Householders, decorators and caretakers who work in stairwells, hallways and against outside walls need one ladder in place of three. They want a telescopic multi-position ladder. It stands as a stepladder at several heights, stands on a stair with one side longer than the other, and opens straight to lean on a wall. One person carries it in a car, sets it up alone and changes its shape without tools or loose parts. It is used indoors and out, gets wet, and stands on finished floors.

The maker is a ladder and metalware factory. It has no tooling to punch holes in hollow sections.

| Subject | Target or limit |
|---|---|
| Volume | 20,000 a year |
| Load | one climber with tools, 150 kg (1,470 N), on any rung |
| Stepladder, floor to top | lowest setting 1.35 m or less, highest 1.75 m or more |
| On a stair | feet at levels up to 600 mm apart, in steps of 300 mm or less |
| Leaning ladder | 3.75 m long or more |
| Width over the feet | 500 mm or more |
| Folded size | within 1,450 x 620 x 225 mm |
| Mass | 14.5 kg or less |
| Rungs, after EN 131 | even spacing of 250 to 300 mm, treads 20 mm deep or more, 280 mm or more clear between the side rails |
| Hand force on any catch | 80 N or less |

The designer's answer:

**How many rungs, and what slides on what**

The folded length and the leaning length pull against each other, so I settle the rung count first. I take a pitch of 280 mm. Each half has an inner section and an outer section that slides along it by whole pitches. With four rungs a section, a closed half reaches 1,243 mm from hinge axis to sole and travels 840 mm. Straight, that gives 2 x (1,243.5 + 840) = 4,167 mm. With three rungs it would be about 3,050 mm, too short. With five, the folded ladder would be 1,570 mm long, too long for the car. Four it is.

The outer rail could be a closed tube round the inner one, but then the inner rungs couldn't get out of it. I make it a channel, open toward the middle of the ladder, with flanges that wrap the inner rail at 0.8 mm of play a face. The inner rail is a 22 x 60 mm tube.

Straight outer rails would put the feet only about 367 mm apart. The channels therefore bend outward by 7 degrees, 457 mm below the hinge, which gives 559 mm over the shoes. The bend must leave enough straight channel above it to guide the inner rail. Fully drawn out, channel and tube still overlap by 1,214 - 917 = 297 mm, all of it above the bend. The play there lets a side tilt by 1.6/297, or 0.3 degrees.

**Rungs**

The inner rungs pass through both rails and are flared outside. The outer rungs can't do that, because the inner rail fills the channel, so they are welded on the front flanges. Closed, the two rungs lie side by side as a tread. All are hollow aluminium, serrated above and below, since one half stands upside down when the ladder is straight.

I take the climber as a point load at midspan:

- **Inner rung**, 28 mm square, 304 mm span: 112 N·m on about 1,340 mm³ is 83 MPa. It is in the ductile T4 temper, for flaring, and yields at about 110 MPa.
- **Middle outer rung**, 26 mm square, 361 mm span: 133 N·m on the 1,170 mm³ of the top and short rungs' section would be 113 MPa, over the 99 or so that I'd allow for many loads. It is sawn from the long rung's extrusion instead, and bears 80 x 361/430 = 67 MPa.
- **Long outer rung**, 430 mm span: the top and short rungs' section would bear 135 MPa. I give it walls of 2.2 and 4.2 mm instead of 1.5 and 2.2, and it comes down to 80 MPa. That costs a second die, but the outside stays the same, so the end covers fit all.

**Holding the length**

The hollow inner rungs already offer a row of holes at the right pitch, so the side lock uses them. A steel plug, 22 mm across, goes through the channel's web and 19 mm into a rung's mouth. There are two to a side. With the climber right beside one rail, a plug presses on the 2.2 mm web with 1,470/(22 x 2.2) = 30 MPa.

The plug sits on a J-shaped hook of 10 mm rod, whose long leg runs inside the top outer rung with its spring. Pulling the grip 26 mm frees the plug. Turned a little, the grip parks the plug on the web, so one person can free both sides in turn. The spring gives about 19 N at rest and 36 N when pulled.

The slider on the hook's inner end is polyamide, which swells when damp, so it has 0.8 mm of play in the rung.

With the plugs pulled, nothing else would keep an outer section from being drawn right off. So two M4 screws in each channel's web reach 2.8 mm inward, beside the rungs' flares, and meet a 3 mm plate under the foot rivet's head, 3 mm past the last setting. The web stands 4 mm off the rail, so screws and plate overlap by 1.8 mm, or 1.0 mm with the play taken up.

**The hinge**

Spreader stays would hold a stepladder, but they do nothing for a straight one. There the hinges carry the worst moment: 1,470 N x cos 65° x 4.17 m / 4 is about 650 N·m, and some 675 N·m with the ladder's own weight. That is 337 N·m a hinge.

Each hinge has two blade shells between two fork shells, pressed from 2.5 mm S500MC strip. Two 9 mm pins on a 27.5 mm radius cross all four. Each carries 337/(2 x 0.0275) = 6.1 kN in double shear, or 48 MPa. The blades have holes for three positions: folded, 36 degrees and straight.

The pins hang on a carrier disc, which a shaft through the hollow pivot joins to a knob on the outside. A spring of about 19 N keeps them home. Pressing the knob frees the blade after 12.1 mm of a 12.5 mm stroke, at 37 N. Since one person can't hold two knobs and swing a ladder, a 7 degree turn parks the pins on the fork. Their noses stay 0.8 mm in the blade, so opening the ladder turns them back, and they drop into the next holes by themselves.

The shells' legs go inside the inner rails, and M5 x 8 screws draw them against the walls without nuts. At the screw holes the rail bears 337 N·m on 3,420 mm³, or 99 MPa, against 240 at yield.

**Making it**

At 20,000 a year, dies and moulds are justified. Rails and rungs are sawn from 6061 extrusions, and the stop plates from 25 x 3 mm bar, then drilled and counterbored. The inner rails' windows are milled, as we can't punch tube. The channel is bent at a large radius of 400 mm, and drilled and tapped away from the bend. Its shoulders are thick because welding softens it.

Hinge shells and carriers are blanked, drawn and then pierced, so the holes stay true. Pins, pivots, shafts and plugs are cold headed, which wants plain steps and no undercuts. The knob is die cast round the shaft's hexagon head, and the grip is moulded round the hook. Covers, bushes and sliders are moulded in polyamide, the shoes in polyurethane and the inner feet in rubber. Screws, nuts, washers, spacers, rivets and spring pins are bought.

**Putting it together**

1. Push the inner rungs through their rails and flare them; fit the feet, with a stop plate under each rivet's head.
2. Stack the hinge shells, rivet the pivot, then add spring, knob with shaft, and carrier with pins.
3. Slide the hinge legs into the rails and screw them.
4. Weld the outer rungs to the channels in a jig that sets the sliding width; fit plain covers and shoes.
5. Slide the outer sections on from the foot end, then drive the stop screws into the channels with thread lock.
6. Push each side lock into the top outer rung as one unit. The peg of its cover keeps it there.

**Check against the brief**

- **Load, 150 kg: missed.** The rungs' midspans are below yield. Beside the welds I estimate 100 to 120 MPa in the channel, against about 115 for the softened metal. The blade shell's throat sees an estimated 336 MPa, too close to the 355 of S355, so the hinge shells are of S500MC, for a margin of 500/336 = 1.5. It stretches less than S355, so a press trial must show that it draws round the throat without cracking. The notches in the fork's flange may still yield locally. The channel's walls must be thicker, sized for the welds and for its ends. They can only grow outward, and the halves must then stand further apart at the hinge, since the folded shoes already touch.
- **Stepladder height: met.** 1.22 to 2.02 m to the top of the hinge.
- **Stair: met.** Up to 799 mm, in steps of 280 x cos 18° = 266 mm. A level halfway between two steps would tilt the ladder by some 9 degrees (133 mm over a stance of about 850 mm), and it must not be used like that.
- **Leaning length: met,** 4.17 m.
- **Width over the feet: met,** 559 mm.
- **Folded size: met** as drawn, 1,290 x 559 x 201 mm. The thicker channels and the outrigger must keep within the 24 mm of depth and 61 mm of width to spare.
- **Mass: missed.** I estimate 15.1 kg, 0.6 kg over. The thick channels and the walls of the middle and long rungs account for it, and I keep them for strength. Each tenth more wall in the channels adds 0.4 kg to their 4.4, and the outrigger and thicker rungs come on top. Once these are sized, will the buyer take the sum?
- **Rungs: met.** Spacing is 280 mm, and 276 to 278 across the hinge; treads are 26 and 28 mm; 302 mm is clear between the channels.
- **Hand force: to be tested.** The springs ask 37 N at most. Friction brings the grip to about 40 N and a knob pressed near its rim to about 70 N, both estimates.
- **Wet use and finished floors: to be tested.** The steel parts are zinc plated but touch aluminium, so a salt-spray test must show that the joints last. The shoes are black polyurethane, and must neither mark a floor nor slip on a wet one.
- **Volume: not shown.** The processes suit 20,000 a year, but that means 320,000 windows to mill, each through both walls of a rail, and 640,000 welds. Their cycle times, and the machines they take, must be worked out.

Weak spots that the model still has:

- The slides' stops are meant for a hand's pull. A freed outer section of about 4 kg that drops the whole 840 mm strikes them with 4 x 9.81 x 0.84 = 33 J, and they must be tested for that.
- With the ladder leaning, the middle outer rung's corner sees about 86 MPa; in the top and short rungs' section it would see about 140. The corners of the top and short rungs see 140 x 302/361 = 117 MPa, the long one's 86 x 430/361 = 102, and the inner rungs' about 102 too, all over the 99 or so that I'd allow for many loads. All but the middle rungs need thicker walls, which must leave room for the plugs and sliders, and every kind of rung then needs an endurance test.
- A sideways load on the very end of a channel may leave more set than the standard's 2 mm.
- No outrigger is fitted for the long leaning ladder; each channel has an 8 mm hole for one. One must be fitted, to the width in EN 131, and fold up with the ladder; it adds mass. Its end must be marked as the foot, since the straight ladder can stand on either.
- Closing the ladder leaves a parked hinge lock open until the knob is turned back by hand. A stepladder could then spread under the climber, so the pins must drop in after closing too; how has to be worked out.

The model below has neither the thicker channels and rungs, the outrigger with its foot mark, nor a hinge lock that drops in after closing. It mustn't go into production until all of these are in, the tests named above are passed and the buyer has accepted the mass.

design.py (build123d, millimetres) builds the pieces and their assembly, and ends with product, the parts list, where each made piece names the folder of its shop programs. Its other words: bodies: what moves as one, the first standing still; joins: how the copies of a body hold; joints: a tree, each at 0 in the pose drawn; after: joints that move first; holds_by: the pair that keeps a setting, or hand, or load; stops: copies that meet at the end of a range; springs: their two ends; order: each copy with the way it comes from, and how far; show: about six seconds of the product at work; set: formed after fitting; prop: only held or worked on; carries: the load of its use; yearly: how many are made in a year; spec: the ratings, loads, sizes and flows of such a product; turn: leaves its place by turning. Part 1 of 2:

FILE: design.py
from functools import cache
from math import cos, hypot, radians, sin, tan

from build123d import *


# Each half has its origin on the hinge axis: x along the rungs, -y toward the climber, -z down the rails.
OPENING, STRAIGHT = 36, 180
PITCH, RUNGS, DRAWN_OUT = 280, 4, 2
FIRST_RUNG = 139
RUNG_AT = [FIRST_RUNG + k * PITCH for k in range(RUNGS)]

# Inner rail: it slides on a rib at each corner
RAIL_X, RAIL_Y = 163, 37.5
RAIL_W, RAIL_D, RAIL_R, RECESS_W, RECESS_DEEP = 22, 60, 2, 15, 0.5
RAIL_SIDE, RAIL_EDGE = 1.5, 2.4  # walls
RAIL_TOP, RAIL_END = 60, 1214
SCREW_AT = [(side * 19, down) for side in (-1, 1) for down in (69, 111)]
SCREW_D, SCREW_PITCH, SCREW_L, SCREW_HOLE = 5, 0.8, 8, 5.3  # four from each side, with a locking patch, draw a tapped hinge shell onto the rail's wall
RIVET_UP, RIVET_D, RIVET_L, RIVET_HOLE = 17, 4, 26, 4.1  # semi-tubular, so that setting it doesn't crush the rail

# Rungs: square, with thicker walls under the treads
INNER_RUNG, INNER_R, RUNG, RUNG_R = 28, 5, 26, 3.5
RUNG_SIDE, RUNG_TREAD = 1.5, 2.2  # walls
LONG_SIDE, LONG_TREAD, LONG_BORE_R = 2.2, 4.2, 5  # the middle and long rungs have the widest spans, and thicker walls against fatigue
GUIDE_RIB = 3  # inside each side of the other outer rungs, as high as the tread is thick
GROOVES, GROOVE_PITCH, GROOVE_W, GROOVE_DEEP = 7, 2.8, 1.5, 0.7
SWELL, BEAD, BEAD_L = 0.2, 1, 3
WINDOW, WINDOW_R = INNER_RUNG + 2 * SWELL, INNER_R + SWELL
FLARE, FLARE_T, FLARE_RIM, FLARE_SLOPE = 3, 1.3, 0.3, 22  # it thins toward its rim, a ramp for the lock's plug

# Outer rail: a channel whose web stands off the inner rail, to pass its screw heads and flares
PLAY = 0.8
FLANGE, WEB, RELIEF, RELIEF_HALF, RELIEF_RUN = 3.5, 2.2, 3.2, 25.5, 2
CHANNEL_D, CHANNEL_W, WEB_STEP = RAIL_D + 2 * (PLAY + FLANGE), 29, 1.5
WEB_X = RAIL_X + RAIL_W / 2 + PLAY + RELIEF + WEB
CHANNEL_TOP, KNEE, LEG = 77, 457, 769
SPLAY, KNEE_R = 7, 400
STAY_UP, STAY_HOLE = 75, 8  # for an outrigger

# End stops: two screws in the channel's web run beside the rungs' flares, and meet a plate under the foot rivet's head just past the last setting
TRAVEL = (RUNGS - 1) * PITCH
STOP_L, STOP_W, STOP_T, STOP_FLOOR, STOP_BORE = 45, 25, 3, 1.2, 8.5
STOP_SCREW_D, STOP_SCREW_PITCH, STOP_SCREW_L, STOP_ACROSS, STOP_PAST = 4, 0.7, 5, 20.5, 3
STOP_DOWN = RAIL_END - RIVET_UP - STOP_W / 2 - STOP_SCREW_D / 2 - TRAVEL - STOP_PAST

# Shoe and inner foot
SHOE_WALL, SHOE_LINING, SHOE_H, SOLE_R, SOLE_T = 3.2, 2.8, 76, 52, 6
SHOE_SLOT = 53  # the channel goes down to the sole
SHOE_D = CHANNEL_D + 2 * SHOE_WALL
BOLT_UP, BOLT_D, BOLT_L, BOLT_WASHER = 27, 4, 16, 0.8
SPACER_D, SPACER_L, BOLT_HOLE = 6, 8, 6.2  # the screw tightens on a spacer that goes through shoe and web
FOOT_H, FOOT_R, FOOT_TREADS = 20, 80, 9
FOOT_PLUG, FOOT_WALL, FOOT_WEB = 28, 3.5, 9

# Rung cover
COVER_L, COVER_WALL, COVER_BASE, COVER_WING, COVER_NECK = 26, 2, 55, 8, 16
COVER_IN = COVER_L / 2 + 0.5
COVER_ROOF = RUNG + 0.6  # the cover stands on the flange, and its roof clears the rung
PEG_D, PEG_L, PEG_HOLE = 6, 5, 6.3
ARM_W, ARM_T, BARB, BARB_PLAY, WELD = 12, 1.6, 0.7, 0.3, 4
SEAT, BARB_Z = RUNG / 2 + 0.2, RUNG / 2 - 2 * GROOVE_PITCH + GROOVE_W / 2 - BARB_PLAY
RUNG_IN = COVER_IN - COVER_L / 2 + COVER_WALL + 0.5

# Side lock, measured from the outside of the channel's web. Its spring holds the grip against the bush,
# so it goes into the top rung as one unit, which the cover's peg keeps there and frees again
LOCK_SPAN = CHANNEL_D / 2 + RUNG / 2
GRIP_D, GRIP_GAP, GRIP_OUT, GRIP_R, COLLAR_D, COLLAR_L, BAR_D, BAR_FROM = 20, 0.5, 46, 12, 27, 5, 22, 26
HOOK_D, HOOK_R, HOOK_TIP, LOCK_STROKE = 10, 13, 14, 26
PLUG_D, PLUG_L, PLUG_DOME, PLUG_BORE, PLUG_DEEP = 22, 24, 4, 9.93, 17  # steel, pressed on the hook's tip
LOCK_HOLE = PLUG_D + 0.5
LIFT = (WINDOW - PLUG_D) / 2 - RUNG_TREAD  # the inner rung rests on the plug, so the outer rungs lie this much higher
GUIDE_BORE, BUSH_NOSE_D, BUSH_WALL, BUSH_FLOOR, BUSH_PLAY = HOOK_D + 0.3, 13.8, 1.6, 2.2, 0.1
BUSH_SEAT, BUSH_FLANGE, BUSH_DEEP = RUNG_IN + 2, RUNG - 1, COVER_IN + PEG_D / 2 + 0.1
SLIDER_PLAY = 0.8  # in the rung's bore, so that the slider still runs free when damp has swollen it
SLIDER_L, SLIDER_D, SLIDER_BORE, SLIDER_T = 30, RUNG - 2 * RUNG_TREAD - SLIDER_PLAY, 16.2, 2.8
DIMPLE_AT, DIMPLE_D, DIMPLE_DEEP = 7.6, 4, 0.6  # in the slider's end: it sinks the gate, away from the running face
LOCK_SPRING = dict(wire=1.2, outer=15, active_coils=12, free_length=84, fitted_length=SLIDER_L + LOCK_STROKE)
WASHER_D, WASHER_HOLE, WASHER_T = 20, 10.5, 2  # ISO 7089 M10: the spring's seat, which turns with it on the bush's floor
WASHER_AT = BUSH_DEEP + BUSH_FLOOR
SPRING_AT = WASHER_AT + WASHER_T
SLIDER_AT = SPRING_AT + LOCK_SPRING["fitted_length"]
ROLL_PIN_D, ROLL_PIN_L = 3, 18  # ISO 8752
ROLL_PIN_AT = SLIDER_AT + SLIDER_T + ROLL_PIN_D / 2
HOOK_L = round(ROLL_PIN_AT + 6)

# Hinge shells: x toward the climber, -y down the leg, z from the hinge's middle plane
SHEET, GAP, SEAM, CORNER_R = 2.5, 0.2, 0.1, 4.5
HEAD_R, FLANK, THROAT_R, HIP_R = 46, 20, 9, 30
# A leg's two shells are drawn as the screws have spread them. Pinched shut they go into the rail with 1 mm of play,
# 0.8 the other way, tapered end first and as far as the first rung
LEG_W, LEG_H, LEG_SEAM = RAIL_D - 2 * RAIL_EDGE - 0.8, RAIL_W / 2 - RAIL_SIDE, 0.5
LEG_END, LEAD_L, LEAD_SLOPE = FIRST_RUNG - WINDOW / 2 - 0.3, 7, 10
DISH_R, DISH_SLOPE, DISH_DEEP, RAMP_FROM, RAMP_TO, RAMP_R = 34, 3.5, 2.5, 48, 59, 8
BLADE_Z = SEAM + SHEET
FORK_Z = BLADE_Z + GAP + SHEET
FORK_TIP, FORK_HEEL, NOTCH_R, TRIM_SLANT = 4.5, 2, 4.5, 15  # where the fork's flanges end, and the way the trimming cams come in
RIB_ANGLES, RIB_W, RIB_FROM = (24, 58), 3, 44

# Hinge lock. Each pin ends in a conical nose on one side and a flat shoulder on the other. A knob that is pressed and
# turned clockwise stays in, with the shoulders on the inboard fork shell and the noses TRIP deep in the blade's holes.
# Opening the ladder turns the noses back and lifts them onto the blade, where they ride to the next holes;
# closing leaves the lock open until the knob is turned back
PIN_CIRCLE, PIN_ANGLES = 27.5, (-23, 92)
PIN_D, PIN_HOLE, PIN_TENON, PIN_HEAD, PIN_END = 9, 9.2, 6, 8.5, FORK_Z + 0.7
TRIP, NOSE_OFF, NOSE_TIP, PIN_CHAMFER, CHAMFER_OFF = 0.8, 2.9, 1, 1.2, 0.9
NOSE_L = SHEET + GAP + TRIP
PARK_TURN, PARK_LIFT, KNOB_STROKE = 7, PIN_END + FORK_Z, 12.5
CARRIER_R, CARRIER_H, RING_H, RING_RADII = 39, 6, 3, (8, 12, 15, 19.5)
CARRIER_Z = FORK_Z + DISH_DEEP + CARRIER_H
CARRIER_SCREW_L, CARRIER_SCREW_FLANGE = 10, 11.8  # ISO 7380-2 M5, with a locking patch
KNOB_R, KNOB_Z, KNOB_CROWN, KNOB_RIM, KNOB_WALL, BADGE_R, BADGE_DEEP = 41, 33, 1.5, 3, 1.6, 17, 0.5
SKIRT_R, SKIRT_Z = 21, 19
HUB_D, HUB_Z, SPRING_Z, KNOB_RIBS, KNOB_RIB_T = 19, KNOB_Z - 5.5, KNOB_Z - 3.5, 6, 2.4
KNOB_SPRING = dict(wire=1.5, outer=23, active_coils=3.5, free_length=37, fitted_length=SPRING_Z - FORK_Z)
SHAFT_D, SHAFT_TENON, SHAFT_HEAD, SHAFT_HEAD_H, SHAFT_END, SHAFT_TAP = 10, 8, 12, 2.2, HUB_Z + 3.6, 12  # tenon and head are hexagons
PIVOT_D, PIVOT_NECK, PIVOT_HEAD, PIVOT_SET, PIVOT_SET_H, PIVOT_SLEEVE = 16, 14, 19, 17, 1.5, 12.6
PIVOT_END, PIVOT_TOP = HUB_Z - KNOB_STROKE, CARRIER_Z - SHEET - 0.5  # it guides the shaft from the knob's stop to the carrier
PIVOT_PLAY = 0.25  # in the blade shells, which turn on it
RIVETED_H, FIT = 1.2, 0.15
DRAFT = 1

# The stair that the ladder is set on, no part of the product
STEPS, STEP_GOING, STAIR_Y, STAIR_X, LANDING = 3, 305, -345, (-400, 320), 350
STAIR_BOARD = 15

LEAN = radians(OPENING / 2)
SOLE_DOWN = KNEE + (LEG - SHOE_SLOT + SHOE_H - SOLE_R) * cos(radians(SPLAY))
STAIR_H = DRAWN_OUT * PITCH * cos(LEAN)
HINGE_Z = STAIR_H + SOLE_DOWN * cos(LEAN) - RAIL_Y * sin(LEAN) + SOLE_R
CHANNEL_END = Pos(0, 0, -KNEE) * Rot(0, -SPLAY, 0) * Pos(0, 0, -LEG)
UP = (Align.CENTER, Align.CENTER, Align.MIN)


def web_x(down):
    """The outside of the channel's web, so far down the ladder."""
    return WEB_X + max(down - KNEE, 0) * tan(radians(SPLAY))


def cover_x(k):
    return round(web_x(RUNG_AT[k] - LIFT) - COVER_IN, 1)


def rung_length(k):
    return round(2 * (web_x(RUNG_AT[k] - LIFT) - (RUNG_IN if k else BUSH_SEAT)), 1)


def polar(radius, angle):
    """A place on a hinge shell, by its angle from the leg."""
    return radius * sin(radians(angle)), -radius * cos(radians(angle))


PINS = [polar(PIN_CIRCLE, a) for a in PIN_ANGLES]
# Both pins go through fork and blade when the ladder is folded, an A-frame or straight
INDEX_HOLES = [polar(PIN_CIRCLE, -a - opening) for a in PIN_ANGLES for opening in (0, OPENING, STRAIGHT)]
LEG_HOLES = [(RAIL_Y + across, -down) for across, down in SCREW_AT]


def turned(*points):
    """A round piece from its half section, (radius, z)."""
    with BuildPart() as piece:
        with BuildSketch(Plane.XZ):
            Polygon(*points, align=None)
        revolve(axis=Axis.Z)
    return piece.part


def tube(outside, inside, length):
    return turned((inside / 2, 0), (outside / 2, 0), (outside / 2, length), (inside / 2, length))


def both_sides(points):
    return [*points, *[(-x, y) for x, y in reversed(points)]]


# Sections

def rail_section():
    with BuildSketch() as section:
        RectangleRounded(RAIL_W, RAIL_D, RAIL_R)
        RectangleRounded(RAIL_W - 2 * RAIL_SIDE, RAIL_D - 2 * RAIL_EDGE, RAIL_R / 2, mode=Mode.SUBTRACT)
        with GridLocations(0, RAIL_D, 1, 2):
            RectangleRounded(RECESS_W, 2 * RECESS_DEEP, RECESS_DEEP - 0.1, mode=Mode.SUBTRACT)
    return section.sketch


def rung_section(size, radius, side=RUNG_SIDE, tread=RUNG_TREAD, bore_r=None):
    """Serrated above and below, since either end of the ladder may stand on the floor."""
    with BuildSketch() as section:
        RectangleRounded(size, size, radius)
        RectangleRounded(size - 2 * side, size - 2 * tread, bore_r or radius - side, mode=Mode.SUBTRACT)
        with GridLocations(GROOVE_PITCH, size, GROOVES, 2):
            Rectangle(GROOVE_W, 2 * GROOVE_DEEP, mode=Mode.SUBTRACT)
    return section.sketch


def guide_ribs(play=0):
    """They make an outer rung's bore as wide as it is high, so that it guides the side lock."""
    with BuildSketch() as ribs:
        with GridLocations(RUNG - RUNG_TREAD - 2 * play, 0, 2, 1):
            Rectangle(RUNG_TREAD, GUIDE_RIB + 2 * play)
    return ribs.sketch


def outer_rung_section(k):
    if k >= RUNGS - 2:
        return rung_section(RUNG, RUNG_R, LONG_SIDE, LONG_TREAD, LONG_BORE_R)
    return rung_section(RUNG, RUNG_R) + guide_ribs()


def channel_section():
    """The outside of the web lies on x = 0, and the flanges point to -x. Thick shoulders lead the rungs' moments into the web."""
    out, room, shoulder = CHANNEL_D / 2, CHANNEL_D / 2 - FLANGE, -WEB - RELIEF
    half = [(0, RELIEF_HALF), (-WEB_STEP, RELIEF_HALF + WEB_STEP), (-WEB_STEP, out), (-CHANNEL_W, out), (-CHANNEL_W, room),
            (shoulder, room), (shoulder, RELIEF_HALF), (-WEB, RELIEF_HALF - RELIEF_RUN)]
    with BuildSketch() as section:
        Polygon(*half, *[(x, -y) for x, y in reversed(half)], align=None)
        fillet([v for v in section.vertices() if v.X > -WEB_STEP - 0.1], 2)
        fillet([v for v in section.vertices() if v.X < shoulder + 0.1 and abs(v.Y) > RELIEF_HALF + 1], 0.8)
    return section.sketch


# Inner section

def make_inner_rail():
    with BuildPart() as rail:
        with BuildSketch(Plane.XY.offset(-RAIL_TOP)):
            add(rail_section())
        extrude(amount=RAIL_TOP - RAIL_END)
        with BuildSketch(Plane.YZ):
            with Locations([(0, -down) for down in RUNG_AT]):
                RectangleRounded(WINDOW, WINDOW, WINDOW_R)
            with Locations([(across, -down) for across, down in SCREW_AT]):
                Circle(SCREW_HOLE / 2)
            with Locations((0, RIVET_UP - RAIL_END)):
                Circle(RIVET_HOLE / 2)
        extrude(amount=RAIL_W, both=True, mode=Mode.SUBTRACT)
    return rail.part


def make_inner_rung():
    """As set: swelled into each rail's windows, with a bead against its inner side and a flare over its outer side."""
    outside, inside = RAIL_X + RAIL_W / 2, RAIL_X - RAIL_W / 2
    crown = SWELL + FLARE - (FLARE_T - FLARE_RIM) / tan(radians(FLARE_SLOPE))
    joint = [(inside - BEAD_L, 0), (inside - BEAD, BEAD), (inside, SWELL), (outside, SWELL)]  # (place, how far the walls stand out)
    flare = [(outside, SWELL + FLARE), (outside + FLARE_RIM, SWELL + FLARE), (outside + FLARE_T, crown)]
    mouth = [(outside + FLARE_T / 2, SWELL), (outside + FLARE_T, SWELL + FLARE_T / 2)]
    with BuildPart() as rung:
        with BuildSketch(Plane.YZ):
            add(rung_section(INNER_RUNG, INNER_R))
        extrude(amount=inside)
        for rings, wall, mode in ((joint, (0, 0), Mode.ADD), (flare, (0, 0), Mode.ADD), (joint[:-1] + mouth, (RUNG_SIDE, RUNG_TREAD), Mode.SUBTRACT)):
            for x, rise in rings:
                with BuildSketch(Plane.YZ.offset(x)):
                    RectangleRounded(*(INNER_RUNG + 2 * (rise - t) for t in wall), INNER_R + rise - wall[0])
            loft(ruled=True, mode=mode)
        mirror(about=Plane.YZ)
    return rung.part


def foot_pockets():
    """The two rooms that core out the inner foot."""
    width = (RAIL_D - 2 * RAIL_EDGE - FOOT_WEB) / 2 - FOOT_WALL
    with BuildPart() as pockets:
        with BuildSketch(Plane.XY.offset(FOOT_PLUG)):
            with GridLocations(0, width + FOOT_WEB, 1, 2):
                RectangleRounded(RAIL_W - 2 * (RAIL_SIDE + FOOT_WALL), width, 3)
        extrude(amount=-FOOT_PLUG - FOOT_H / 2, taper=DRAFT)
    return pockets.part


def make_inner_foot():
    with BuildPart() as foot:
        with BuildSketch():
            RectangleRounded(RAIL_W, RAIL_D, RAIL_R)
        extrude(amount=-FOOT_H)
        with BuildSketch(Plane.YZ):
            with Locations((0, FOOT_R - FOOT_H)):
                Circle(FOOT_R)
                with PolarLocations(FOOT_R + 0.5, FOOT_TREADS, -108, 36, endpoint=True):
                    Circle(1.3, mode=Mode.SUBTRACT)
        extrude(amount=RAIL_W, both=True, mode=Mode.INTERSECT)
        with BuildSketch():
            RectangleRounded(RAIL_W - 2 * RAIL_SIDE, RAIL_D - 2 * RAIL_EDGE, RAIL_R / 2)
        extrude(amount=FOOT_PLUG)
        chamfer(foot.faces().sort_by(Axis.Z)[-1].edges(), 0.8)
        add(foot_pockets(), mode=Mode.SUBTRACT)
        with Locations(Plane.YZ.shift_origin((0, 0, RIVET_UP))):
            Cylinder(RIVET_HOLE / 2, RAIL_W, mode=Mode.SUBTRACT)
    return foot.part


def make_stop_plate():
    """Keeps the outer section on the rail. A counterbore takes the foot rivet's head."""
    with BuildPart() as plate:
        Box(STOP_W, STOP_L, STOP_T, align=UP)
        add(turned((0, -1), (RIVET_HOLE / 2, -1), (RIVET_HOLE / 2, STOP_FLOOR), (STOP_BORE / 2, STOP_FLOOR), (STOP_BORE / 2, STOP_T + 1), (0, STOP_T + 1)), mode=Mode.SUBTRACT)
    return plate.part


# Outer section

CHANNEL_HOLES = [(Pos(0, 0, LIFT - FIRST_RUNG), LOCK_HOLE), (CHANNEL_END * Pos(0, 0, STAY_UP), STAY_HOLE), (CHANNEL_END * Pos(0, 0, BOLT_UP), BOLT_HOLE),
                 *[(Pos(0, side * STOP_ACROSS, -STOP_DOWN), STOP_SCREW_D) for side in (-1, 1)]]  # tapped


def make_outer_rail():
    with BuildPart() as rail:
        with BuildLine():
            FilletPolyline((0, 0, -CHANNEL_TOP), (0, 0, -KNEE), CHANNEL_END.position, radius=KNEE_R)
        with BuildSketch(Plane.XY.offset(-CHANNEL_TOP)):
            add(channel_section())
        sweep()
        for place, d in CHANNEL_HOLES:
            with Locations(place):
                Cylinder(d / 2, 4 * WEB, rotation=(0, 90, 0), mode=Mode.SUBTRACT)
    return rail.part


def peg_holes(k):
    """In the front of outer rung k, under the covers."""
    return [(side * cover_x(k), -RUNG / 2, 0) for side in (-1, 1)]


def outer_rung(k):
    with BuildPart() as rung:
        with BuildSketch(Plane.YZ):
            add(outer_rung_section(k))
        extrude(amount=rung_length(k) / 2, both=True)
        with Locations(peg_holes(k)):
            Cylinder(PEG_HOLE / 2, 2 * PEG_L, rotation=(90, 0, 0), mode=Mode.SUBTRACT)
    return rung.part


def make_top_rung():
    return outer_rung(0)


def make_short_rung():
    return outer_rung(1)


def make_middle_rung():
    return outer_rung(2)


def make_long_rung():
    return outer_rung(3)


def cover_body(inset=0):
    """The cover's outside, or with an inset the room in it: x along the rung, z up from the flange."""
    cap, top = SEAT + 0.1 + COVER_WALL, COVER_ROOF + COVER_WALL
    half = [(COVER_BASE / 2 + 0.4, -COVER_WING), (COVER_BASE / 2 - 0.4, COVER_WING), (cap + 0.4, COVER_NECK), (cap, top)]
    with BuildPart() as body:
        with BuildSketch(Plane.YZ) as outline:
            Polygon(*both_sides(half), align=None)
            fillet([v for v in outline.vertices() if v.Y > 0], 3)
            if inset:
                offset(amount=-inset)
        extrude(amount=COVER_L, both=True)
        with BuildSketch(Plane.XZ):
            Trapezoid(COVER_L - 2 * inset, top + 1, 90 - DRAFT, align=(Align.CENTER, Align.MIN))
        extrude(amount=COVER_BASE, both=True, mode=Mode.INTERSECT)
        ends = body.faces().sort_by(Axis.X)
        fillet([e for e in ends[0].edges() + ends[-1].edges() if e.center().Z > 0.1], 0.6 if inset else 1.5)
    return body.part


def cover_arms():
    """Two barbed arms that snap into the rung's serrations."""
    tip, top = WELD + 1, COVER_ROOF + 0.5
    with BuildPart() as arms:
        with BuildSketch(Plane.YZ.rotated((0, 0, -0.6 * DRAFT))):
            Polygon((SEAT, tip), (SEAT + ARM_T - 0.3, tip), (SEAT + ARM_T, top), (SEAT, top),
                    (SEAT, BARB_Z), (SEAT - BARB, BARB_Z), (SEAT - BARB, BARB_Z - 0.3), (SEAT, BARB_Z + BARB_PLAY - GROOVE_W), align=None)
        extrude(amount=ARM_W, both=True)
        mirror(about=Plane.XZ)
        with BuildSketch(Plane.XZ):
            Polygon(*both_sides([(ARM_W / 2 - top * tan(radians(DRAFT)), 0), (ARM_W / 2, top)]), align=None)
        extrude(amount=RUNG, both=True, mode=Mode.INTERSECT)
    return arms.part

def make_cover():
    """Hides the welds and shuts the rung's end. A peg places it on the rung."""
    with BuildPart() as cover:
        add(cover_body())
        add(cover_body(COVER_WALL), mode=Mode.SUBTRACT)
        with BuildSketch(Plane.YZ.offset(ARM_W / 2)):
            Polygon(*both_sides([(SEAT + WELD, 0), (SEAT + 0.4, WELD), (SEAT, COVER_ROOF)]), align=None)
        extrude(amount=-COVER_L, taper=-0.6 * DRAFT, mode=Mode.SUBTRACT)
        add(cover_arms())
        with Locations((0, 0, COVER_ROOF - PEG_L)):
            Cone(PEG_D / 2 - 0.05, PEG_D / 2, PEG_L + COVER_WALL / 2, align=UP)
            Cone(1.2, 1.1, PEG_L, align=UP, mode=Mode.SUBTRACT)
    return cover.part


def make_lock_cover():
    """The cover with a notch that straddles the bush's nose."""
    half = BUSH_NOSE_D / 2 + 0.4
    with BuildPart() as cover:
        add(make_cover())
        with BuildSketch(Plane.YZ.offset(ARM_W / 2 + 1)):
            Polygon(*both_sides([(half + 0.3, 0), (half, RUNG / 2)]), align=None)
            with Locations((0, RUNG / 2)):
                Circle(half)
        extrude(amount=COVER_L, mode=Mode.SUBTRACT)
    return cover.part


def shoe_body(inset=0):
    """The shoe's outside, or with an inset the room on its open side. The channel ends at z = 0; the sole is cut to the splay, and lies on the floor from side to side."""
    back, side = -WEB - SHOE_LINING if inset else SHOE_WALL, SHOE_D / 2 - inset
    with BuildPart() as body:
        with BuildSketch(Plane.XY.offset(SHOE_SLOT)) as plan:
            Polygon((back, -side), (back, side), (-CHANNEL_W - SHOE_WALL, side), (-CHANNEL_W - SHOE_WALL, -side), align=None)
            (chamfer if inset else fillet)(plan.vertices().group_by(Axis.X)[-1], 5)
        extrude(amount=-SHOE_H - SHOE_WALL, taper=DRAFT / 2)
        with BuildSketch(Pos(0, 0, SHOE_SLOT - SHOE_H + SOLE_R) * Rot(0, SPLAY, 0) * Plane.YZ.location) as outline:
            Circle(SOLE_R - SOLE_T * bool(inset))
            Rectangle(2 * SOLE_R + 2, SHOE_H, align=(Align.CENTER, Align.MIN))
            Rectangle(2 * side + 0.2, 2 * SHOE_H, mode=Mode.INTERSECT)
            fillet([v for v in outline.vertices() if v.Y < 0], 2 if inset else 8)
        extrude(amount=CHANNEL_D, both=True, mode=Mode.INTERSECT)
    return body.part


def make_shoe():
    """Polyurethane of 95 Shore A: stiff under the channel's end, and it grips the floor."""
    with BuildPart() as shoe:
        add(shoe_body())
        add(shoe_room(), mode=Mode.SUBTRACT)
        with Locations((0, 0, BOLT_UP)):
            Cylinder(BOLT_HOLE / 2, CHANNEL_W, rotation=(0, 90, 0), mode=Mode.SUBTRACT)
    return shoe.part

def shoe_room():
    with BuildPart() as room:
        add(shoe_body(SHOE_WALL + FLANGE + SHOE_LINING))
        with BuildSketch():
            add(channel_section())
        extrude(amount=SHOE_SLOT)
        with GridLocations(0, CHANNEL_D - 2 * (FLANGE + 1), 1, 2), Locations((-(WEB_STEP + WEB + RELIEF) / 2, 0)):  # cores out the corners
            Cylinder(FLANGE / 2, 2 * SOLE_T)
    return room.part


# Side lock: the long leg lies on the x axis, and x = 0 is the outside of the web

def bent_bar(d, radius, long_leg, short_leg):
    with BuildPart() as bar:
        with BuildLine():
            FilletPolyline((-long_leg, 0), (GRIP_OUT, 0), (GRIP_OUT, LOCK_SPAN), (-short_leg, LOCK_SPAN), radius=radius)
        with BuildSketch(Plane.YZ.offset(-long_leg)):
            Circle(d / 2)
        sweep()
    return bar.part


def make_hook():
    with BuildPart() as hook:
        add(bent_bar(HOOK_D, HOOK_R, HOOK_L, HOOK_TIP))
        chamfer([f.edge() for f in hook.faces().filter_by(GeomType.PLANE)], 0.5)
        with Locations((-ROLL_PIN_AT, 0)):
            Cylinder(ROLL_PIN_D / 2, 2 * HOOK_D, mode=Mode.SUBTRACT)
    return hook.part


def grip_body():
    """A bar on two thinner legs, one with a collar that covers the hole in the web."""
    r, collar = GRIP_D / 2, COLLAR_D / 2
    foot, neck = [(0, GRIP_GAP), (HOOK_D / 2 - 0.1, GRIP_GAP)], [(r, BAR_FROM - 2), (BAR_D / 2, BAR_FROM), (0, BAR_FROM)]
    with BuildPart() as grip:
        add(bent_bar(BAR_D, GRIP_R, -BAR_FROM, -BAR_FROM))
        with Locations(Plane.YZ):
            add(turned(*foot, (r - 1, GRIP_GAP + 0.1), (r, GRIP_GAP + 1), *neck))
        with Locations(Plane.YZ.shift_origin((0, LOCK_SPAN, 0))):
            add(turned(*foot, (collar, GRIP_GAP + 0.2), (collar, COLLAR_L - 2), (r, COLLAR_L), *neck))
    return grip.part


def make_grip():
    with BuildPart() as grip:
        add(grip_body())
        add(make_hook(), mode=Mode.SUBTRACT)
    return grip.part


def plug_body():
    """Its dome rides over the rungs' flares and finds the holes. z points inward."""
    r = PLUG_D / 2
    with BuildPart() as body:
        with BuildSketch(Plane.XZ) as section:
            with BuildLine():
                Polyline((0, PLUG_L), (0, -GRIP_GAP), (r, -GRIP_GAP), (r, PLUG_L - PLUG_DOME))
                TangentArc((0, PLUG_L), (r, PLUG_L - PLUG_DOME), tangent=(1, 0))
            make_face()
            fillet(section.vertices().sort_by_distance((r, PLUG_L - PLUG_DOME, 0))[0], 2)
        revolve(axis=Axis.Z)
    return body.part


def make_plug():
    """Carries the inner rung on the web, metal on metal."""
    with BuildPart() as plug:
        add(plug_body())
        add(turned((0, -GRIP_GAP), (PLUG_BORE / 2, -GRIP_GAP), (PLUG_BORE / 2, PLUG_DEEP), (0, PLUG_DEEP + 0.3 * PLUG_BORE)), mode=Mode.SUBTRACT)
    return plug.part


def rung_bore(play):
    """The room in an outer rung, less some play all round."""
    return RectangleRounded(RUNG - 2 * (RUNG_TREAD + play), RUNG - 2 * (RUNG_SIDE + play), RUNG_R - RUNG_SIDE)


def bush_body():
    with BuildPart() as body:
        with BuildSketch(Plane.XY.offset(BUSH_SEAT)):
            RectangleRounded(BUSH_FLANGE, BUSH_FLANGE, RUNG_R)
        extrude(amount=-BUSH_WALL)
        with BuildSketch(Plane.XY.offset(BUSH_SEAT)):
            rung_bore(BUSH_PLAY)
            add(guide_ribs(3 * BUSH_PLAY), rotation=90, mode=Mode.SUBTRACT)
        extrude(amount=WASHER_AT - BUSH_SEAT, taper=DRAFT / 2)
    return body.part


def bush_bore():
    return turned((0, -GRIP_GAP), (GUIDE_BORE / 2, -GRIP_GAP), (GUIDE_BORE / 2 + 0.18, WASHER_AT), (0, WASHER_AT))


def make_bush():
    """A flanged cup in the top rung's mouth. Its nose guides the hook, and the cover's peg stands in a slot before its floor."""
    with BuildPart() as bush:
        add(bush_body())
        with BuildSketch(Plane.XY.offset(BUSH_SEAT - BUSH_WALL)):
            rung_bore(BUSH_PLAY + BUSH_WALL)
            Rectangle(PEG_HOLE + 0.3, RUNG)
        extrude(amount=BUSH_DEEP - BUSH_SEAT + BUSH_WALL, taper=DRAFT / 2, mode=Mode.SUBTRACT)
        with Locations((0, 0, -GRIP_GAP)):
            Cone(BUSH_NOSE_D / 2, BUSH_NOSE_D / 2 + 0.18, BUSH_DEEP + GRIP_GAP, align=UP)
        add(bush_bore(), mode=Mode.SUBTRACT)
    return bush.part


def make_slider():
    """A cup on the hook's inner end. It runs in the rung, holds the spring and stops on the washer."""
    taper, r = SLIDER_L * tan(radians(DRAFT / 2)), SLIDER_D / 2
    with BuildPart() as slider:
        add(turned((GUIDE_BORE / 2, 0), (SLIDER_BORE / 2, 0), (SLIDER_BORE / 2 + taper, -SLIDER_L), (r - taper, -SLIDER_L),
                   (r, 0), (r, SLIDER_T - 0.5), (r - 0.5, SLIDER_T), (GUIDE_BORE / 2, SLIDER_T)))
        with Locations((0, DIMPLE_AT, SLIDER_T - DIMPLE_DEEP)):
            Cone(DIMPLE_D / 2 - DIMPLE_DEEP, DIMPLE_D / 2, DIMPLE_DEEP, align=UP, mode=Mode.SUBTRACT)
    return slider.part


def coil(sizes):
    return tube(sizes["outer"], sizes["outer"] - 2 * sizes["wire"], sizes["fitted_length"])


def make_lock_spring():
    return coil(LOCK_SPRING)


# Hinge

BELOW = 12  # the pressed forms run on so far under the middle plane, where they are trimmed


def dished(points, inset):
    """A round body under the line through points, (radius, z), with its corners rounded."""
    with BuildPart() as body:
        with BuildSketch(Plane.XZ) as section:
            Polygon(*both_sides([*points, (points[-1][0], -2 * BELOW)]), align=None)
            for x, z in points:
                fillet([v for v in section.vertices() if hypot(abs(v.X) - x, v.Y - z) < 0.01], CORNER_R if x < HEAD_R else RAMP_R)
            if inset:
                offset(amount=-inset)
            split(bisect_by=Plane.YZ, keep=Keep.BOTTOM)
        revolve(axis=Axis.Z)
    return body.part


@cache
def shell_form(fork, inset):
    """The outside of a hinge shell before it is trimmed, or with an inset its inside."""
    floor, dish = (FORK_Z, DISH_R - 1) if fork else (BLADE_Z, DISH_R)
    head = HEAD_R + CORNER_R * fork
    inner, outer, end = RAIL_Y - LEG_W / 2, RAIL_Y + LEG_W / 2, LEAD_L - LEG_END
    touch = polar(HEAD_R, 90 + FLANK)
    hip = (outer, touch[1] - (outer - touch[0]) / tan(radians(FLANK)))
    with BuildPart() as form:
        with BuildSketch(Plane.XY.offset(-BELOW)) as outline:
            with Locations(Rot(0, 0, -60)):
                Circle(head)
            Polygon((inner, 0), (inner, end), (outer, end), hip, touch, align=None)
            fillet([v for v in outline.vertices() if abs(v.X - outer) < 0.01 and v.Y > end + 1], HIP_R)
            fillet([v for v in outline.vertices() if abs(hypot(v.X, v.Y) - head) < 0.01 and v.X > 0 and v.Y < 0], THROAT_R)
            if inset:
                offset(amount=-inset)
                with Locations((RAIL_Y, end)):
                    Rectangle(LEG_W - 2 * inset, LEAD_L, align=(Align.CENTER, Align.MIN))
        extrude(amount=2 * BELOW)
        add(dished([(dish, floor), (dish + DISH_SLOPE, floor + DISH_DEEP), (RAMP_FROM, floor + DISH_DEEP), (RAMP_TO, LEG_H), (2 * LEG_END, LEG_H)], inset), mode=Mode.INTERSECT)
        walls = [f for f in form.faces() if abs(f.normal_at().Z) < 0.01 and f.center().Y > end + inset + 1]
        fillet([e for f in walls for e in f.edges() if e.bounding_box().min.Z > 0], CORNER_R - inset)
        for run in (0, LEAD_L + BELOW):
            less = inset + run * tan(radians(LEAD_SLOPE))
            with BuildSketch(Plane.XZ.offset(run - end)) as section:
                with Locations((RAIL_Y, -BELOW)):
                    Rectangle(LEG_W - 2 * less, BELOW + LEG_H - less, align=(Align.CENTER, Align.MIN))
                fillet(section.vertices().group_by(Axis.Y)[-1], CORNER_R - inset)
        loft()
        for angle in RIB_ANGLES * fork:
            with BuildSketch(Plane.XY.offset(LEG_H - inset - RIB_W)):
                SlotCenterPoint(polar((RIB_FROM + RAMP_TO) / 2, angle), polar(RAMP_TO, angle), 3 * RIB_W - 2 * inset * tan(radians(22.5)))
            extrude(amount=RIB_W, taper=45)
    return form.part


def shell_holes(fork, pivot):
    return [((0, 0), pivot + (FIT if fork else PIVOT_PLAY)), *[(at, PIN_HOLE) for at in (PINS if fork else INDEX_HOLES)]]


@cache
def shell(fork, pivot):
    with BuildPart() as piece:
        add(shell_form(fork, 0))
        add(shell_form(fork, SHEET), mode=Mode.SUBTRACT)
        with BuildSketch(Plane.XY.offset(SEAM)) as trim:
            if fork:  # the tip of the flange clears the blade when it is locked straight, and stops it a little further on
                Circle(HEAD_R - 0.5)
                with Locations((FORK_HEEL, -FORK_TIP)):
                    Rectangle(LEG_END, LEG_END - FORK_TIP, align=(Align.MIN, Align.MAX))
                fillet([v for v in trim.vertices() if v.Y < 0 and hypot(v.X, v.Y) < HEAD_R], NOTCH_R)
            else:
                Rectangle(2 * LEG_END, 2 * LEG_END)
            for at, d in shell_holes(fork, pivot) + [(at, SCREW_D) for at in LEG_HOLES]:
                with Locations(at):
                    Circle(d / 2, mode=Mode.SUBTRACT)
        extrude(amount=BELOW, mode=Mode.INTERSECT)
        with Locations(Pos(RAIL_Y, -RAMP_FROM) * Rot(0, 0, TRIM_SLANT)):
            Box(2 * LEG_W, LEG_END, 2 * LEG_SEAM, align=(Align.CENTER, Align.MAX, Align.CENTER), mode=Mode.SUBTRACT)
    return piece.part


def make_inboard_fork():
    return shell(True, PIVOT_NECK)


def make_outboard_fork():
    return mirror(shell(True, PIVOT_D), Plane.YZ)


def make_outboard_blade():
    return shell(False, PIVOT_D)


def make_inboard_blade():
    return mirror(shell(False, PIVOT_D), Plane.YZ)


def carrier_form(inset):
    face, top = CARRIER_Z, CARRIER_Z + RING_H
    return dished([*zip(RING_RADII, (face, top, top, face)), (CARRIER_R, face)], inset)


def hexagon(across):
    return RegularPolygon(across / 2, 6, major_radius=False)


def make_carrier():
    with BuildPart() as carrier:
        add(carrier_form(0))
        add(carrier_form(SHEET), mode=Mode.SUBTRACT)
        split(bisect_by=Plane.XY.offset(CARRIER_Z - CARRIER_H + SEAM))
        with BuildSketch():
            hexagon(SHAFT_TENON + FIT)
            with Locations(PINS):
                Circle((PIN_TENON + 0.1) / 2)
        extrude(amount=2 * CARRIER_Z, mode=Mode.SUBTRACT)
    return carrier.part


UNDER_CARRIER, PIN_TIP = CARRIER_Z - SHEET, -PIN_END - NOSE_L
PIN_SECTION = [(0, PIN_TIP), (PIN_D / 2, PIN_TIP), (PIN_D / 2, UNDER_CARRIER), (PIN_TENON / 2, UNDER_CARRIER)]
NOSE_R, CHAMFER_R = NOSE_TIP / 2 + NOSE_L, PIN_D / 2 - PIN_CHAMFER + CHAMFER_OFF
SHAFT_TOP = CARRIER_Z - 0.2  # short of the carrier's face, so that the screw clamps it
PIVOT_BORE = SHAFT_D + FIT
PIVOT_SECTION = [(PIVOT_BORE / 2, -PIVOT_END), (PIVOT_HEAD / 2, -PIVOT_END), (PIVOT_HEAD / 2, -FORK_Z),
                 (PIVOT_D / 2, -FORK_Z), (PIVOT_D / 2, FORK_Z - SHEET), (PIVOT_NECK / 2, FORK_Z - SHEET)]


def nosed(*section):
    """A pin with its nose toward -x, and a chamfer round its shoulder that leads it into the holes."""
    with BuildPart() as pin:
        add(turned(*PIN_SECTION, *section))
        with Locations((-NOSE_OFF, 0)):
            add(turned((NOSE_TIP / 2, PIN_TIP), (PIN_D, PIN_TIP), (PIN_D, -PIN_END), (NOSE_R, -PIN_END)), mode=Mode.SUBTRACT)
        with Locations((-CHAMFER_OFF, 0)):
            add(turned((CHAMFER_R, -PIN_END), (CHAMFER_R + 2, -PIN_END), (CHAMFER_R + 2, 2 - PIN_END)), mode=Mode.SUBTRACT)
    return pin.part


def make_lock_pin():
    """Riveted in the carrier, in a jig that holds both noses along the pin circle."""
    top, r = CARRIER_Z + RIVETED_H, PIN_HEAD / 2
    return nosed((PIN_TENON / 2, CARRIER_Z), (r, CARRIER_Z), (r, top - 0.6), (r - 1, top), (0, top))


def shaft_body():
    with BuildPart() as shaft:
        with BuildSketch(Plane.XY.offset(-SHAFT_END)):
            hexagon(SHAFT_HEAD)
        extrude(amount=SHAFT_HEAD_H)
        with Locations((0, 0, -SHAFT_END)):
            Cylinder(SHAFT_D / 2, SHAFT_END + UNDER_CARRIER, align=UP)
        with BuildSketch(Plane.XY.offset(UNDER_CARRIER)):
            hexagon(SHAFT_TENON)
        extrude(amount=SHAFT_TOP - UNDER_CARRIER)
    return shaft.part


def make_shaft():
    """The knob is cast round its head, and the carrier screwed on its tenon."""
    floor, core = SHAFT_TOP - SHAFT_TAP, (SCREW_D - SCREW_PITCH) / 2
    with BuildPart() as shaft:
        add(shaft_body())
        add(turned((0, SHAFT_TOP), (SCREW_D / 2, SHAFT_TOP), (SCREW_D / 2, floor), (core, floor), (core, floor - 3), (0, floor - 3 - 0.6 * core)), mode=Mode.SUBTRACT)
    return shaft.part


def make_pivot():
    """A hollow shoulder rivet, so that the blade stays free between the fork's shells. A ring punch stakes its neck down on the fork."""
    top = FORK_Z + PIVOT_SET_H
    return turned(*PIVOT_SECTION, (PIVOT_NECK / 2, FORK_Z), (PIVOT_SET / 2, FORK_Z), (PIVOT_SET / 2, top - 0.5), (PIVOT_SET / 2 - 0.5, top),
                  (PIVOT_SLEEVE / 2, top), (PIVOT_SLEEVE / 2, PIVOT_TOP), (PIVOT_BORE / 2, PIVOT_TOP))


KNOB_EDGE = KNOB_Z - KNOB_CROWN - KNOB_RIM


def knob_body():
    """The knob's outside, from its rim to its crowned face."""
    with BuildPart() as body:
        with BuildSketch(Plane.XZ) as section:
            with BuildLine():
                shoulder = (KNOB_R - 0.05, KNOB_Z - KNOB_CROWN)
                Polyline(shoulder, (KNOB_R, KNOB_EDGE), (0, KNOB_EDGE), (0, KNOB_Z - BADGE_DEEP), (BADGE_R, KNOB_Z - BADGE_DEEP), (BADGE_R + BADGE_DEEP, KNOB_Z))
                TangentArc((BADGE_R + BADGE_DEEP, KNOB_Z), shoulder, tangent=(1, 0))
            make_face()
            fillet(section.vertices().sort_by_distance((*shoulder, 0))[0], 1)
        revolve(axis=Axis.Z)
    return body.part


def knob_rib(roof):
    """Low under the spring, and from the skirt tapering to the rim."""
    with BuildPart() as rib:
        with BuildSketch(Plane.XY.offset(roof)):
            Rectangle(KNOB_R - KNOB_WALL / 2, KNOB_RIB_T, align=(Align.MIN, Align.CENTER))
        extrude(amount=HUB_Z - roof, taper=2.5 * DRAFT)
        add(turned((0, SPRING_Z), (SKIRT_R - 1, SPRING_Z), (SKIRT_R - 1, HUB_Z + 0.2), (KNOB_R, KNOB_EDGE + 0.3), (KNOB_R, roof), (0, roof)), mode=Mode.INTERSECT)
    return rib.part


def knob_casting():
    """Hollow behind, with a skirt round the spring, a hub that stops on the pivot, and ribs that seat the spring and carry the rim."""
    roof = KNOB_Z - BADGE_DEEP - KNOB_WALL
    with BuildPart() as knob:
        add(knob_body())
        add(turned((0, KNOB_EDGE), (KNOB_R - KNOB_WALL, KNOB_EDGE), (KNOB_R - KNOB_WALL - 1.2, roof - KNOB_CROWN + 0.8), (1.5 * BADGE_R, roof), (0, roof)), mode=Mode.SUBTRACT)
        add(turned((0, HUB_Z), (HUB_D / 2 - 0.2, HUB_Z), (HUB_D / 2, roof - 0.8), (HUB_D / 2 + 0.8, roof), (0, roof)))
        add(turned((SKIRT_R - 1.5, SKIRT_Z), (SKIRT_R - 0.3, SKIRT_Z), (SKIRT_R, roof), (SKIRT_R - 2, roof)))
        with PolarLocations(0, KNOB_RIBS):
            add(knob_rib(roof))
    return knob.part


def make_knob():
    with BuildPart() as knob:
        add(knob_casting())
        add(shaft_body().rotate(Axis.Y, 180), mode=Mode.SUBTRACT)
    return knob.part


def make_knob_spring():
    return coil(KNOB_SPRING)


# Bought parts

def button_screw(d, length):
    """ISO 7380."""
    with BuildPart() as screw:
        add(turned((0, -length), (d / 2, -length), (d / 2, 0), (0.95 * d, 0), (0.95 * d, 0.08 * d), (0.86 * d, 0.22 * d), (0.65 * d, 0.42 * d), (0.38 * d, 0.55 * d), (0, 0.55 * d)))
        with BuildSketch(Plane.XY.offset(0.55 * d)):
            hexagon(0.6 * d)
        extrude(amount=-0.3 * d, mode=Mode.SUBTRACT)
    return screw.part


def make_carrier_screw():
    with BuildPart() as screw:
        add(button_screw(SCREW_D, CARRIER_SCREW_L))
        Cylinder(CARRIER_SCREW_FLANGE / 2, 1, align=UP)
    return screw.part


def make_nut():
    """ISO 10511 M4."""
    with BuildPart() as nut:
        with BuildSketch():
            hexagon(7)
        extrude(amount=3.2)
        Cylinder(3.3, 5, align=UP)
        Hole(BOLT_D / 2)
    return nut.part


def make_rivet():
    """As set, with its hollow end rolled over."""
    r, end = RIVET_D / 2, -RAIL_W - STOP_FLOOR
    return turned((0, 1.4), (2, 1.1), (3.75, 0.3), (3.75, 0), (r, 0), (r, end), (3.3, end), (3.3, end - 0.6), (2.6, end - 1.2), (1.9, end - 1), (1.4, end), (1.4, end + 1.5), (0, end + 2))

def make_stair():
    steps = [(STAIR_Y + (k + nose) * STEP_GOING, (k + 1) * STAIR_H / STEPS) for k in range(STEPS) for nose in (0, 1)]
    back = steps[-2][0] + LANDING
    with BuildPart() as stair:
        with BuildSketch(Plane.YZ.offset(STAIR_X[0])):
            Polygon((STAIR_Y, 0), (back, 0), (back, STAIR_H), *reversed(steps[:-1]), align=None)
        extrude(amount=STAIR_X[1] - STAIR_X[0])
        offset(amount=-STAIR_BOARD, openings=stair.faces().sort_by(Axis.Z)[0], kind=Kind.INTERSECTION)
    return stair.part


# Places. The halves are alike: each has a fork on its +x rail and a blade on the other.
HALVES = [Pos(0, 0, HINGE_Z) * Rot(0, 0, turn) * Rot(-OPENING / 2, 0, 0) for turn in (0, 180)]  # front, rear
OUTERS = [half * Pos(0, -RAIL_Y, -out * PITCH) for half, out in zip(HALVES, (DRAWN_OUT, 0))]
HANDS = ((1, Rot(0, 0, 0)), (-1, Rot(0, 0, 180)))
FLIP, ALONG_X = Rot(0, 180, 0), Rot(0, 90, 0)
RAILS = [half * Pos(side * RAIL_X, -RAIL_Y, 0) * turn for half in HALVES for side, turn in HANDS]
CHANNELS = [outer * Pos(side * WEB_X, 0, 0) * turn for outer in OUTERS for side, turn in HANDS]
FORKS, BLADES = ([half * Plane((side * RAIL_X, 0, 0), (0, -1, 0), (-1, 0, 0)).location for half in HALVES] for side in (1, -1))
LOCKS = [outer * Pos(side * WEB_X, -LOCK_SPAN, LIFT - FIRST_RUNG) * Rot(0, 90 - 90 * side, 0) for outer in OUTERS for side in (1, -1)]


def covers(rungs):
    return [outer * Pos(side * cover_x(k), -CHANNEL_D / 2, LIFT - RUNG_AT[k]) * Rot(90, 0, 0) * turn
            for outer in OUTERS for k in rungs for side, turn in HANDS]


def outer_rungs(rungs):
    return [outer * Pos(0, -LOCK_SPAN, LIFT - RUNG_AT[k]) for outer in OUTERS for k in rungs]


if __name__ == "__main__":
    inner_rail, inner_rung, inner_foot, outer_rail = make_inner_rail(), make_inner_rung(), make_inner_foot(), make_outer_rail()
    top_rung, short_rung, middle_rung, long_rung = make_top_rung(), make_short_rung(), make_middle_rung(), make_long_rung()
    cover, lock_cover, shoe, stop_plate = make_cover(), make_lock_cover(), make_shoe(), make_stop_plate()
    hook, grip, plug, bush, slider, lock_spring = make_hook(), make_grip(), make_plug(), make_bush(), make_slider(), make_lock_spring()
    inboard_fork, outboard_fork, inboard_blade, outboard_blade = make_inboard_fork(), make_outboard_fork(), make_inboard_blade(), make_outboard_blade()
    pivot, carrier, lock_pin, shaft, knob, knob_spring = make_pivot(), make_carrier(), make_lock_pin(), make_shaft(), make_knob(), make_knob_spring()

    screw, bolt, nut, rivet = button_screw(SCREW_D, SCREW_L), button_screw(BOLT_D, BOLT_L), make_nut(), make_rivet()
    washer, shoe_washer, roll_pin = tube(WASHER_D, WASHER_HOLE, WASHER_T), tube(9, 4.3, BOLT_WASHER), tube(ROLL_PIN_D, 1.8, ROLL_PIN_L)
    carrier_screw, spacer = make_carrier_screw(), tube(SPACER_D, 4.2, SPACER_L)
    stop_screw = button_screw(STOP_SCREW_D, STOP_SCREW_L)
    fixings = [rail * Pos(0, across, -down) * turn * ALONG_X for rail in RAILS for side, turn in HANDS for across, down in SCREW_AT]
    bolts = [channel * CHANNEL_END * Pos((SHOE_WALL - WEB - SHOE_LINING) / 2 - 0.2, 0, BOLT_UP) * ALONG_X for channel in CHANNELS]
    inward = [lock * ALONG_X * FLIP for lock in LOCKS]
    assembly = Compound(children=[
        *[at * inner_rail for at in RAILS],  # Inner rail
        *[half * Pos(0, -RAIL_Y, -down) * inner_rung for half in HALVES for down in RUNG_AT],  # Inner rung
        *[at * Pos(0, 0, -RAIL_END) * inner_foot for at in RAILS],  # Inner foot
        *[at * Pos(RAIL_W / 2, 0, RIVET_UP - RAIL_END) * ALONG_X * stop_plate for at in RAILS],  # Stop plate
        *[at * Pos(RAIL_W / 2 + STOP_FLOOR, 0, RIVET_UP - RAIL_END) * ALONG_X * rivet for at in RAILS],  # Foot rivet
        *[at * inboard_fork for at in FORKS],  # Inboard fork shell
        *[at * FLIP * outboard_fork for at in FORKS],  # Outboard fork shell
        *[at * FLIP * inboard_blade for at in BLADES],  # Inboard blade shell
        *[at * outboard_blade for at in BLADES],  # Outboard blade shell
        *[at * pivot for at in FORKS],  # Pivot
        *[at * carrier for at in FORKS],  # Carrier
        *[at * Rot(0, 0, angle) * Pos(0, -PIN_CIRCLE) * lock_pin for at in FORKS for angle in PIN_ANGLES],  # Lock pin
        *[at * shaft for at in FORKS],  # Shaft
        *[at * FLIP * Pos(0, 0, FORK_Z) * knob_spring for at in FORKS],  # Knob spring
        *[at * FLIP * knob for at in FORKS],  # Knob
        *[at * Pos(0, 0, CARRIER_Z) * carrier_screw for at in FORKS],  # Carrier screw
        *[at * Pos(0, 0, RAIL_W / 2) * screw for at in fixings],  # Hinge screw
        *[at * outer_rail for at in CHANNELS],  # Outer rail
        *[at * top_rung for at in outer_rungs((0,))],  # Top rung
        *[at * short_rung for at in outer_rungs((1,))],  # Short rung
        *[at * middle_rung for at in outer_rungs((2,))],  # Middle rung
        *[at * long_rung for at in outer_rungs((3,))],  # Long rung
        *[at * lock_cover for at in covers((0,))],  # Lock cover
        *[at * cover for at in covers((1, 2, 3))],  # Cover
        *[at * CHANNEL_END * shoe for at in CHANNELS],  # Shoe
        *[at * Pos(0, 0, -SPACER_L / 2) * spacer for at in bolts],  # Shoe spacer
        *[at * turn * Pos(0, 0, SPACER_L / 2) * shoe_washer for at in bolts for turn in (Pos(), FLIP)],  # Shoe washer
        *[at * Pos(0, 0, SPACER_L / 2 + BOLT_WASHER) * bolt for at in bolts],  # Shoe screw
        *[at * FLIP * Pos(0, 0, SPACER_L / 2 + BOLT_WASHER) * nut for at in bolts],  # Shoe nut
        *[at * Pos(0, side * STOP_ACROSS, -STOP_DOWN) * ALONG_X * stop_screw for at in CHANNELS for side in (-1, 1)],  # Stop screw
        *[at * hook for at in LOCKS],  # Hook
        *[at * grip for at in LOCKS],  # Grip
        *[at * Pos(0, LOCK_SPAN) * plug for at in inward],  # Plug
        *[at * bush for at in inward],  # Bush
        *[at * Pos(0, 0, WASHER_AT) * washer for at in inward],  # Hook washer
        *[at * Pos(0, 0, SPRING_AT) * lock_spring for at in inward],  # Lock spring
        *[at * Pos(0, 0, SLIDER_AT) * slider for at in inward],  # Slider
        *[at * Pos(-ROLL_PIN_AT, 0, -ROLL_PIN_L / 2) * roll_pin for at in LOCKS],  # Hook pin
        make_stair(),  # Stair-1
    ])


def made(material, finish, *names, **more):
    return {name: {"folder": name.lower().replace(" ", "_"), "material": material, "finish": finish, **more} for name in names}


def share(name, each, k):
    """The copies of a piece that go to half or lock k, if each of them has so many."""
    return [f"{name}-{k * each + n + 1}" for n in range(each)]


def shares(k, counts):
    return [copy for name, each in counts.items() for copy in share(name, each, k)]


def spot(place, x=0, y=0, z=0):
    return [round(v, 4) for v in (place * Pos(x, y, z)).position]


def way(place, x=0, y=0, z=0):
    return [round(v, 6) for v in (place * Pos(x, y, z)).position - place.position]


def put(names, place, direction, travel):
    return {"put": names, "from": way(place, *direction), "travel": travel}


SIDES = ("front", "rear")
LOCK_NAMES = ("front right lock", "front left lock", "rear left lock", "rear right lock")
KNOB_NAMES = ("right knob", "left knob")
INNER = {"Inner rail": 2, "Inner rung": 4, "Inner foot": 2, "Stop plate": 2, "Foot rivet": 2, "Inboard fork shell": 1, "Outboard fork shell": 1,
         "Inboard blade shell": 1, "Outboard blade shell": 1, "Pivot": 1, "Knob spring": 1, "Hinge screw": 16}
WELDED = {"Top rung": 1, "Short rung": 1, "Middle rung": 1, "Long rung": 1}
OUTER = {"Outer rail": 2, **WELDED, "Bush": 2, "Lock cover": 2, "Cover": 6,
         "Shoe": 2, "Shoe spacer": 2, "Shoe screw": 2, "Shoe washer": 4, "Shoe nut": 2, "Stop screw": 4}
PLUNGER = {"Carrier": 1, "Lock pin": 2, "Shaft": 1, "Knob": 1, "Carrier screw": 1}
HOOK = {"Hook": 1, "Grip": 1, "Plug": 1, "Slider": 1, "Hook pin": 1}
OVERRUN = 23.9  # past the closed position, until the channel meets the fork
SHUT = OPENING + 0.3  # past the folded lock, until the drawn-out channels meet; at equal lengths the shoes meet at the lock
WIDE = STRAIGHT - OPENING + 2.3  # past the straight lock, until the fork meets the blade
PX, NX, PY, NY, PZ, NZ = (1, 0, 0), (-1, 0, 0), (0, 1, 0), (0, -1, 0), (0, 0, 1), (0, 0, -1)


def pulled(h, stroke=LOCK_STROKE):
    return {name: stroke for name in LOCK_NAMES[2 * h:2 * h + 2]}


def parked(h, angle=30):
    """A pulled grip is turned, so that the plug stands on the web beside the hole."""
    return {f"{name} turn": side * angle for name, side in zip(LOCK_NAMES[2 * h:], (-1, 1))}


def pressed(stroke=KNOB_STROKE):
    return {f"{name}.slide": stroke for name in KNOB_NAMES}


def parking(name):
    """A knob is pressed, turned and let go."""
    return [{"move": {f"{name}.{motion}": to}, "seconds": 0.2} for motion, to in (("slide", KNOB_STROKE), ("turn", PARK_TURN), ("slide", PARK_LIFT))]


def joins(h):
    rails, channels = share("Inner rail", 2, h), share("Outer rail", 2, h)
    caps = shares(h, {"Lock cover": 2, "Cover": 6})
    return [*[[rung, rail, "stake"] for rung in share("Inner rung", 4, h) for rail in rails],
            *[[rung, channel, "weld"] for rung in shares(h, WELDED) for channel in channels],  # MIG fillets above and below the rung
            *[[cap, shares(h, WELDED)[k // 2], "snap"] for k, cap in enumerate(caps)],
            *[[pin, f"Carrier-{h + 1}", "stake"] for pin in share("Lock pin", 2, h)],
            [f"Pivot-{h + 1}", f"Inboard fork shell-{h + 1}", "stake"], [f"Knob-{h + 1}", f"Shaft-{h + 1}", "overmould"],
            *[[f"{name}-{n}", f"Hook-{n}", how] for n in (2 * h + 1, 2 * h + 2) for name, how in (("Grip", "overmould"), ("Plug", "press"), ("Hook pin", "press"))]]
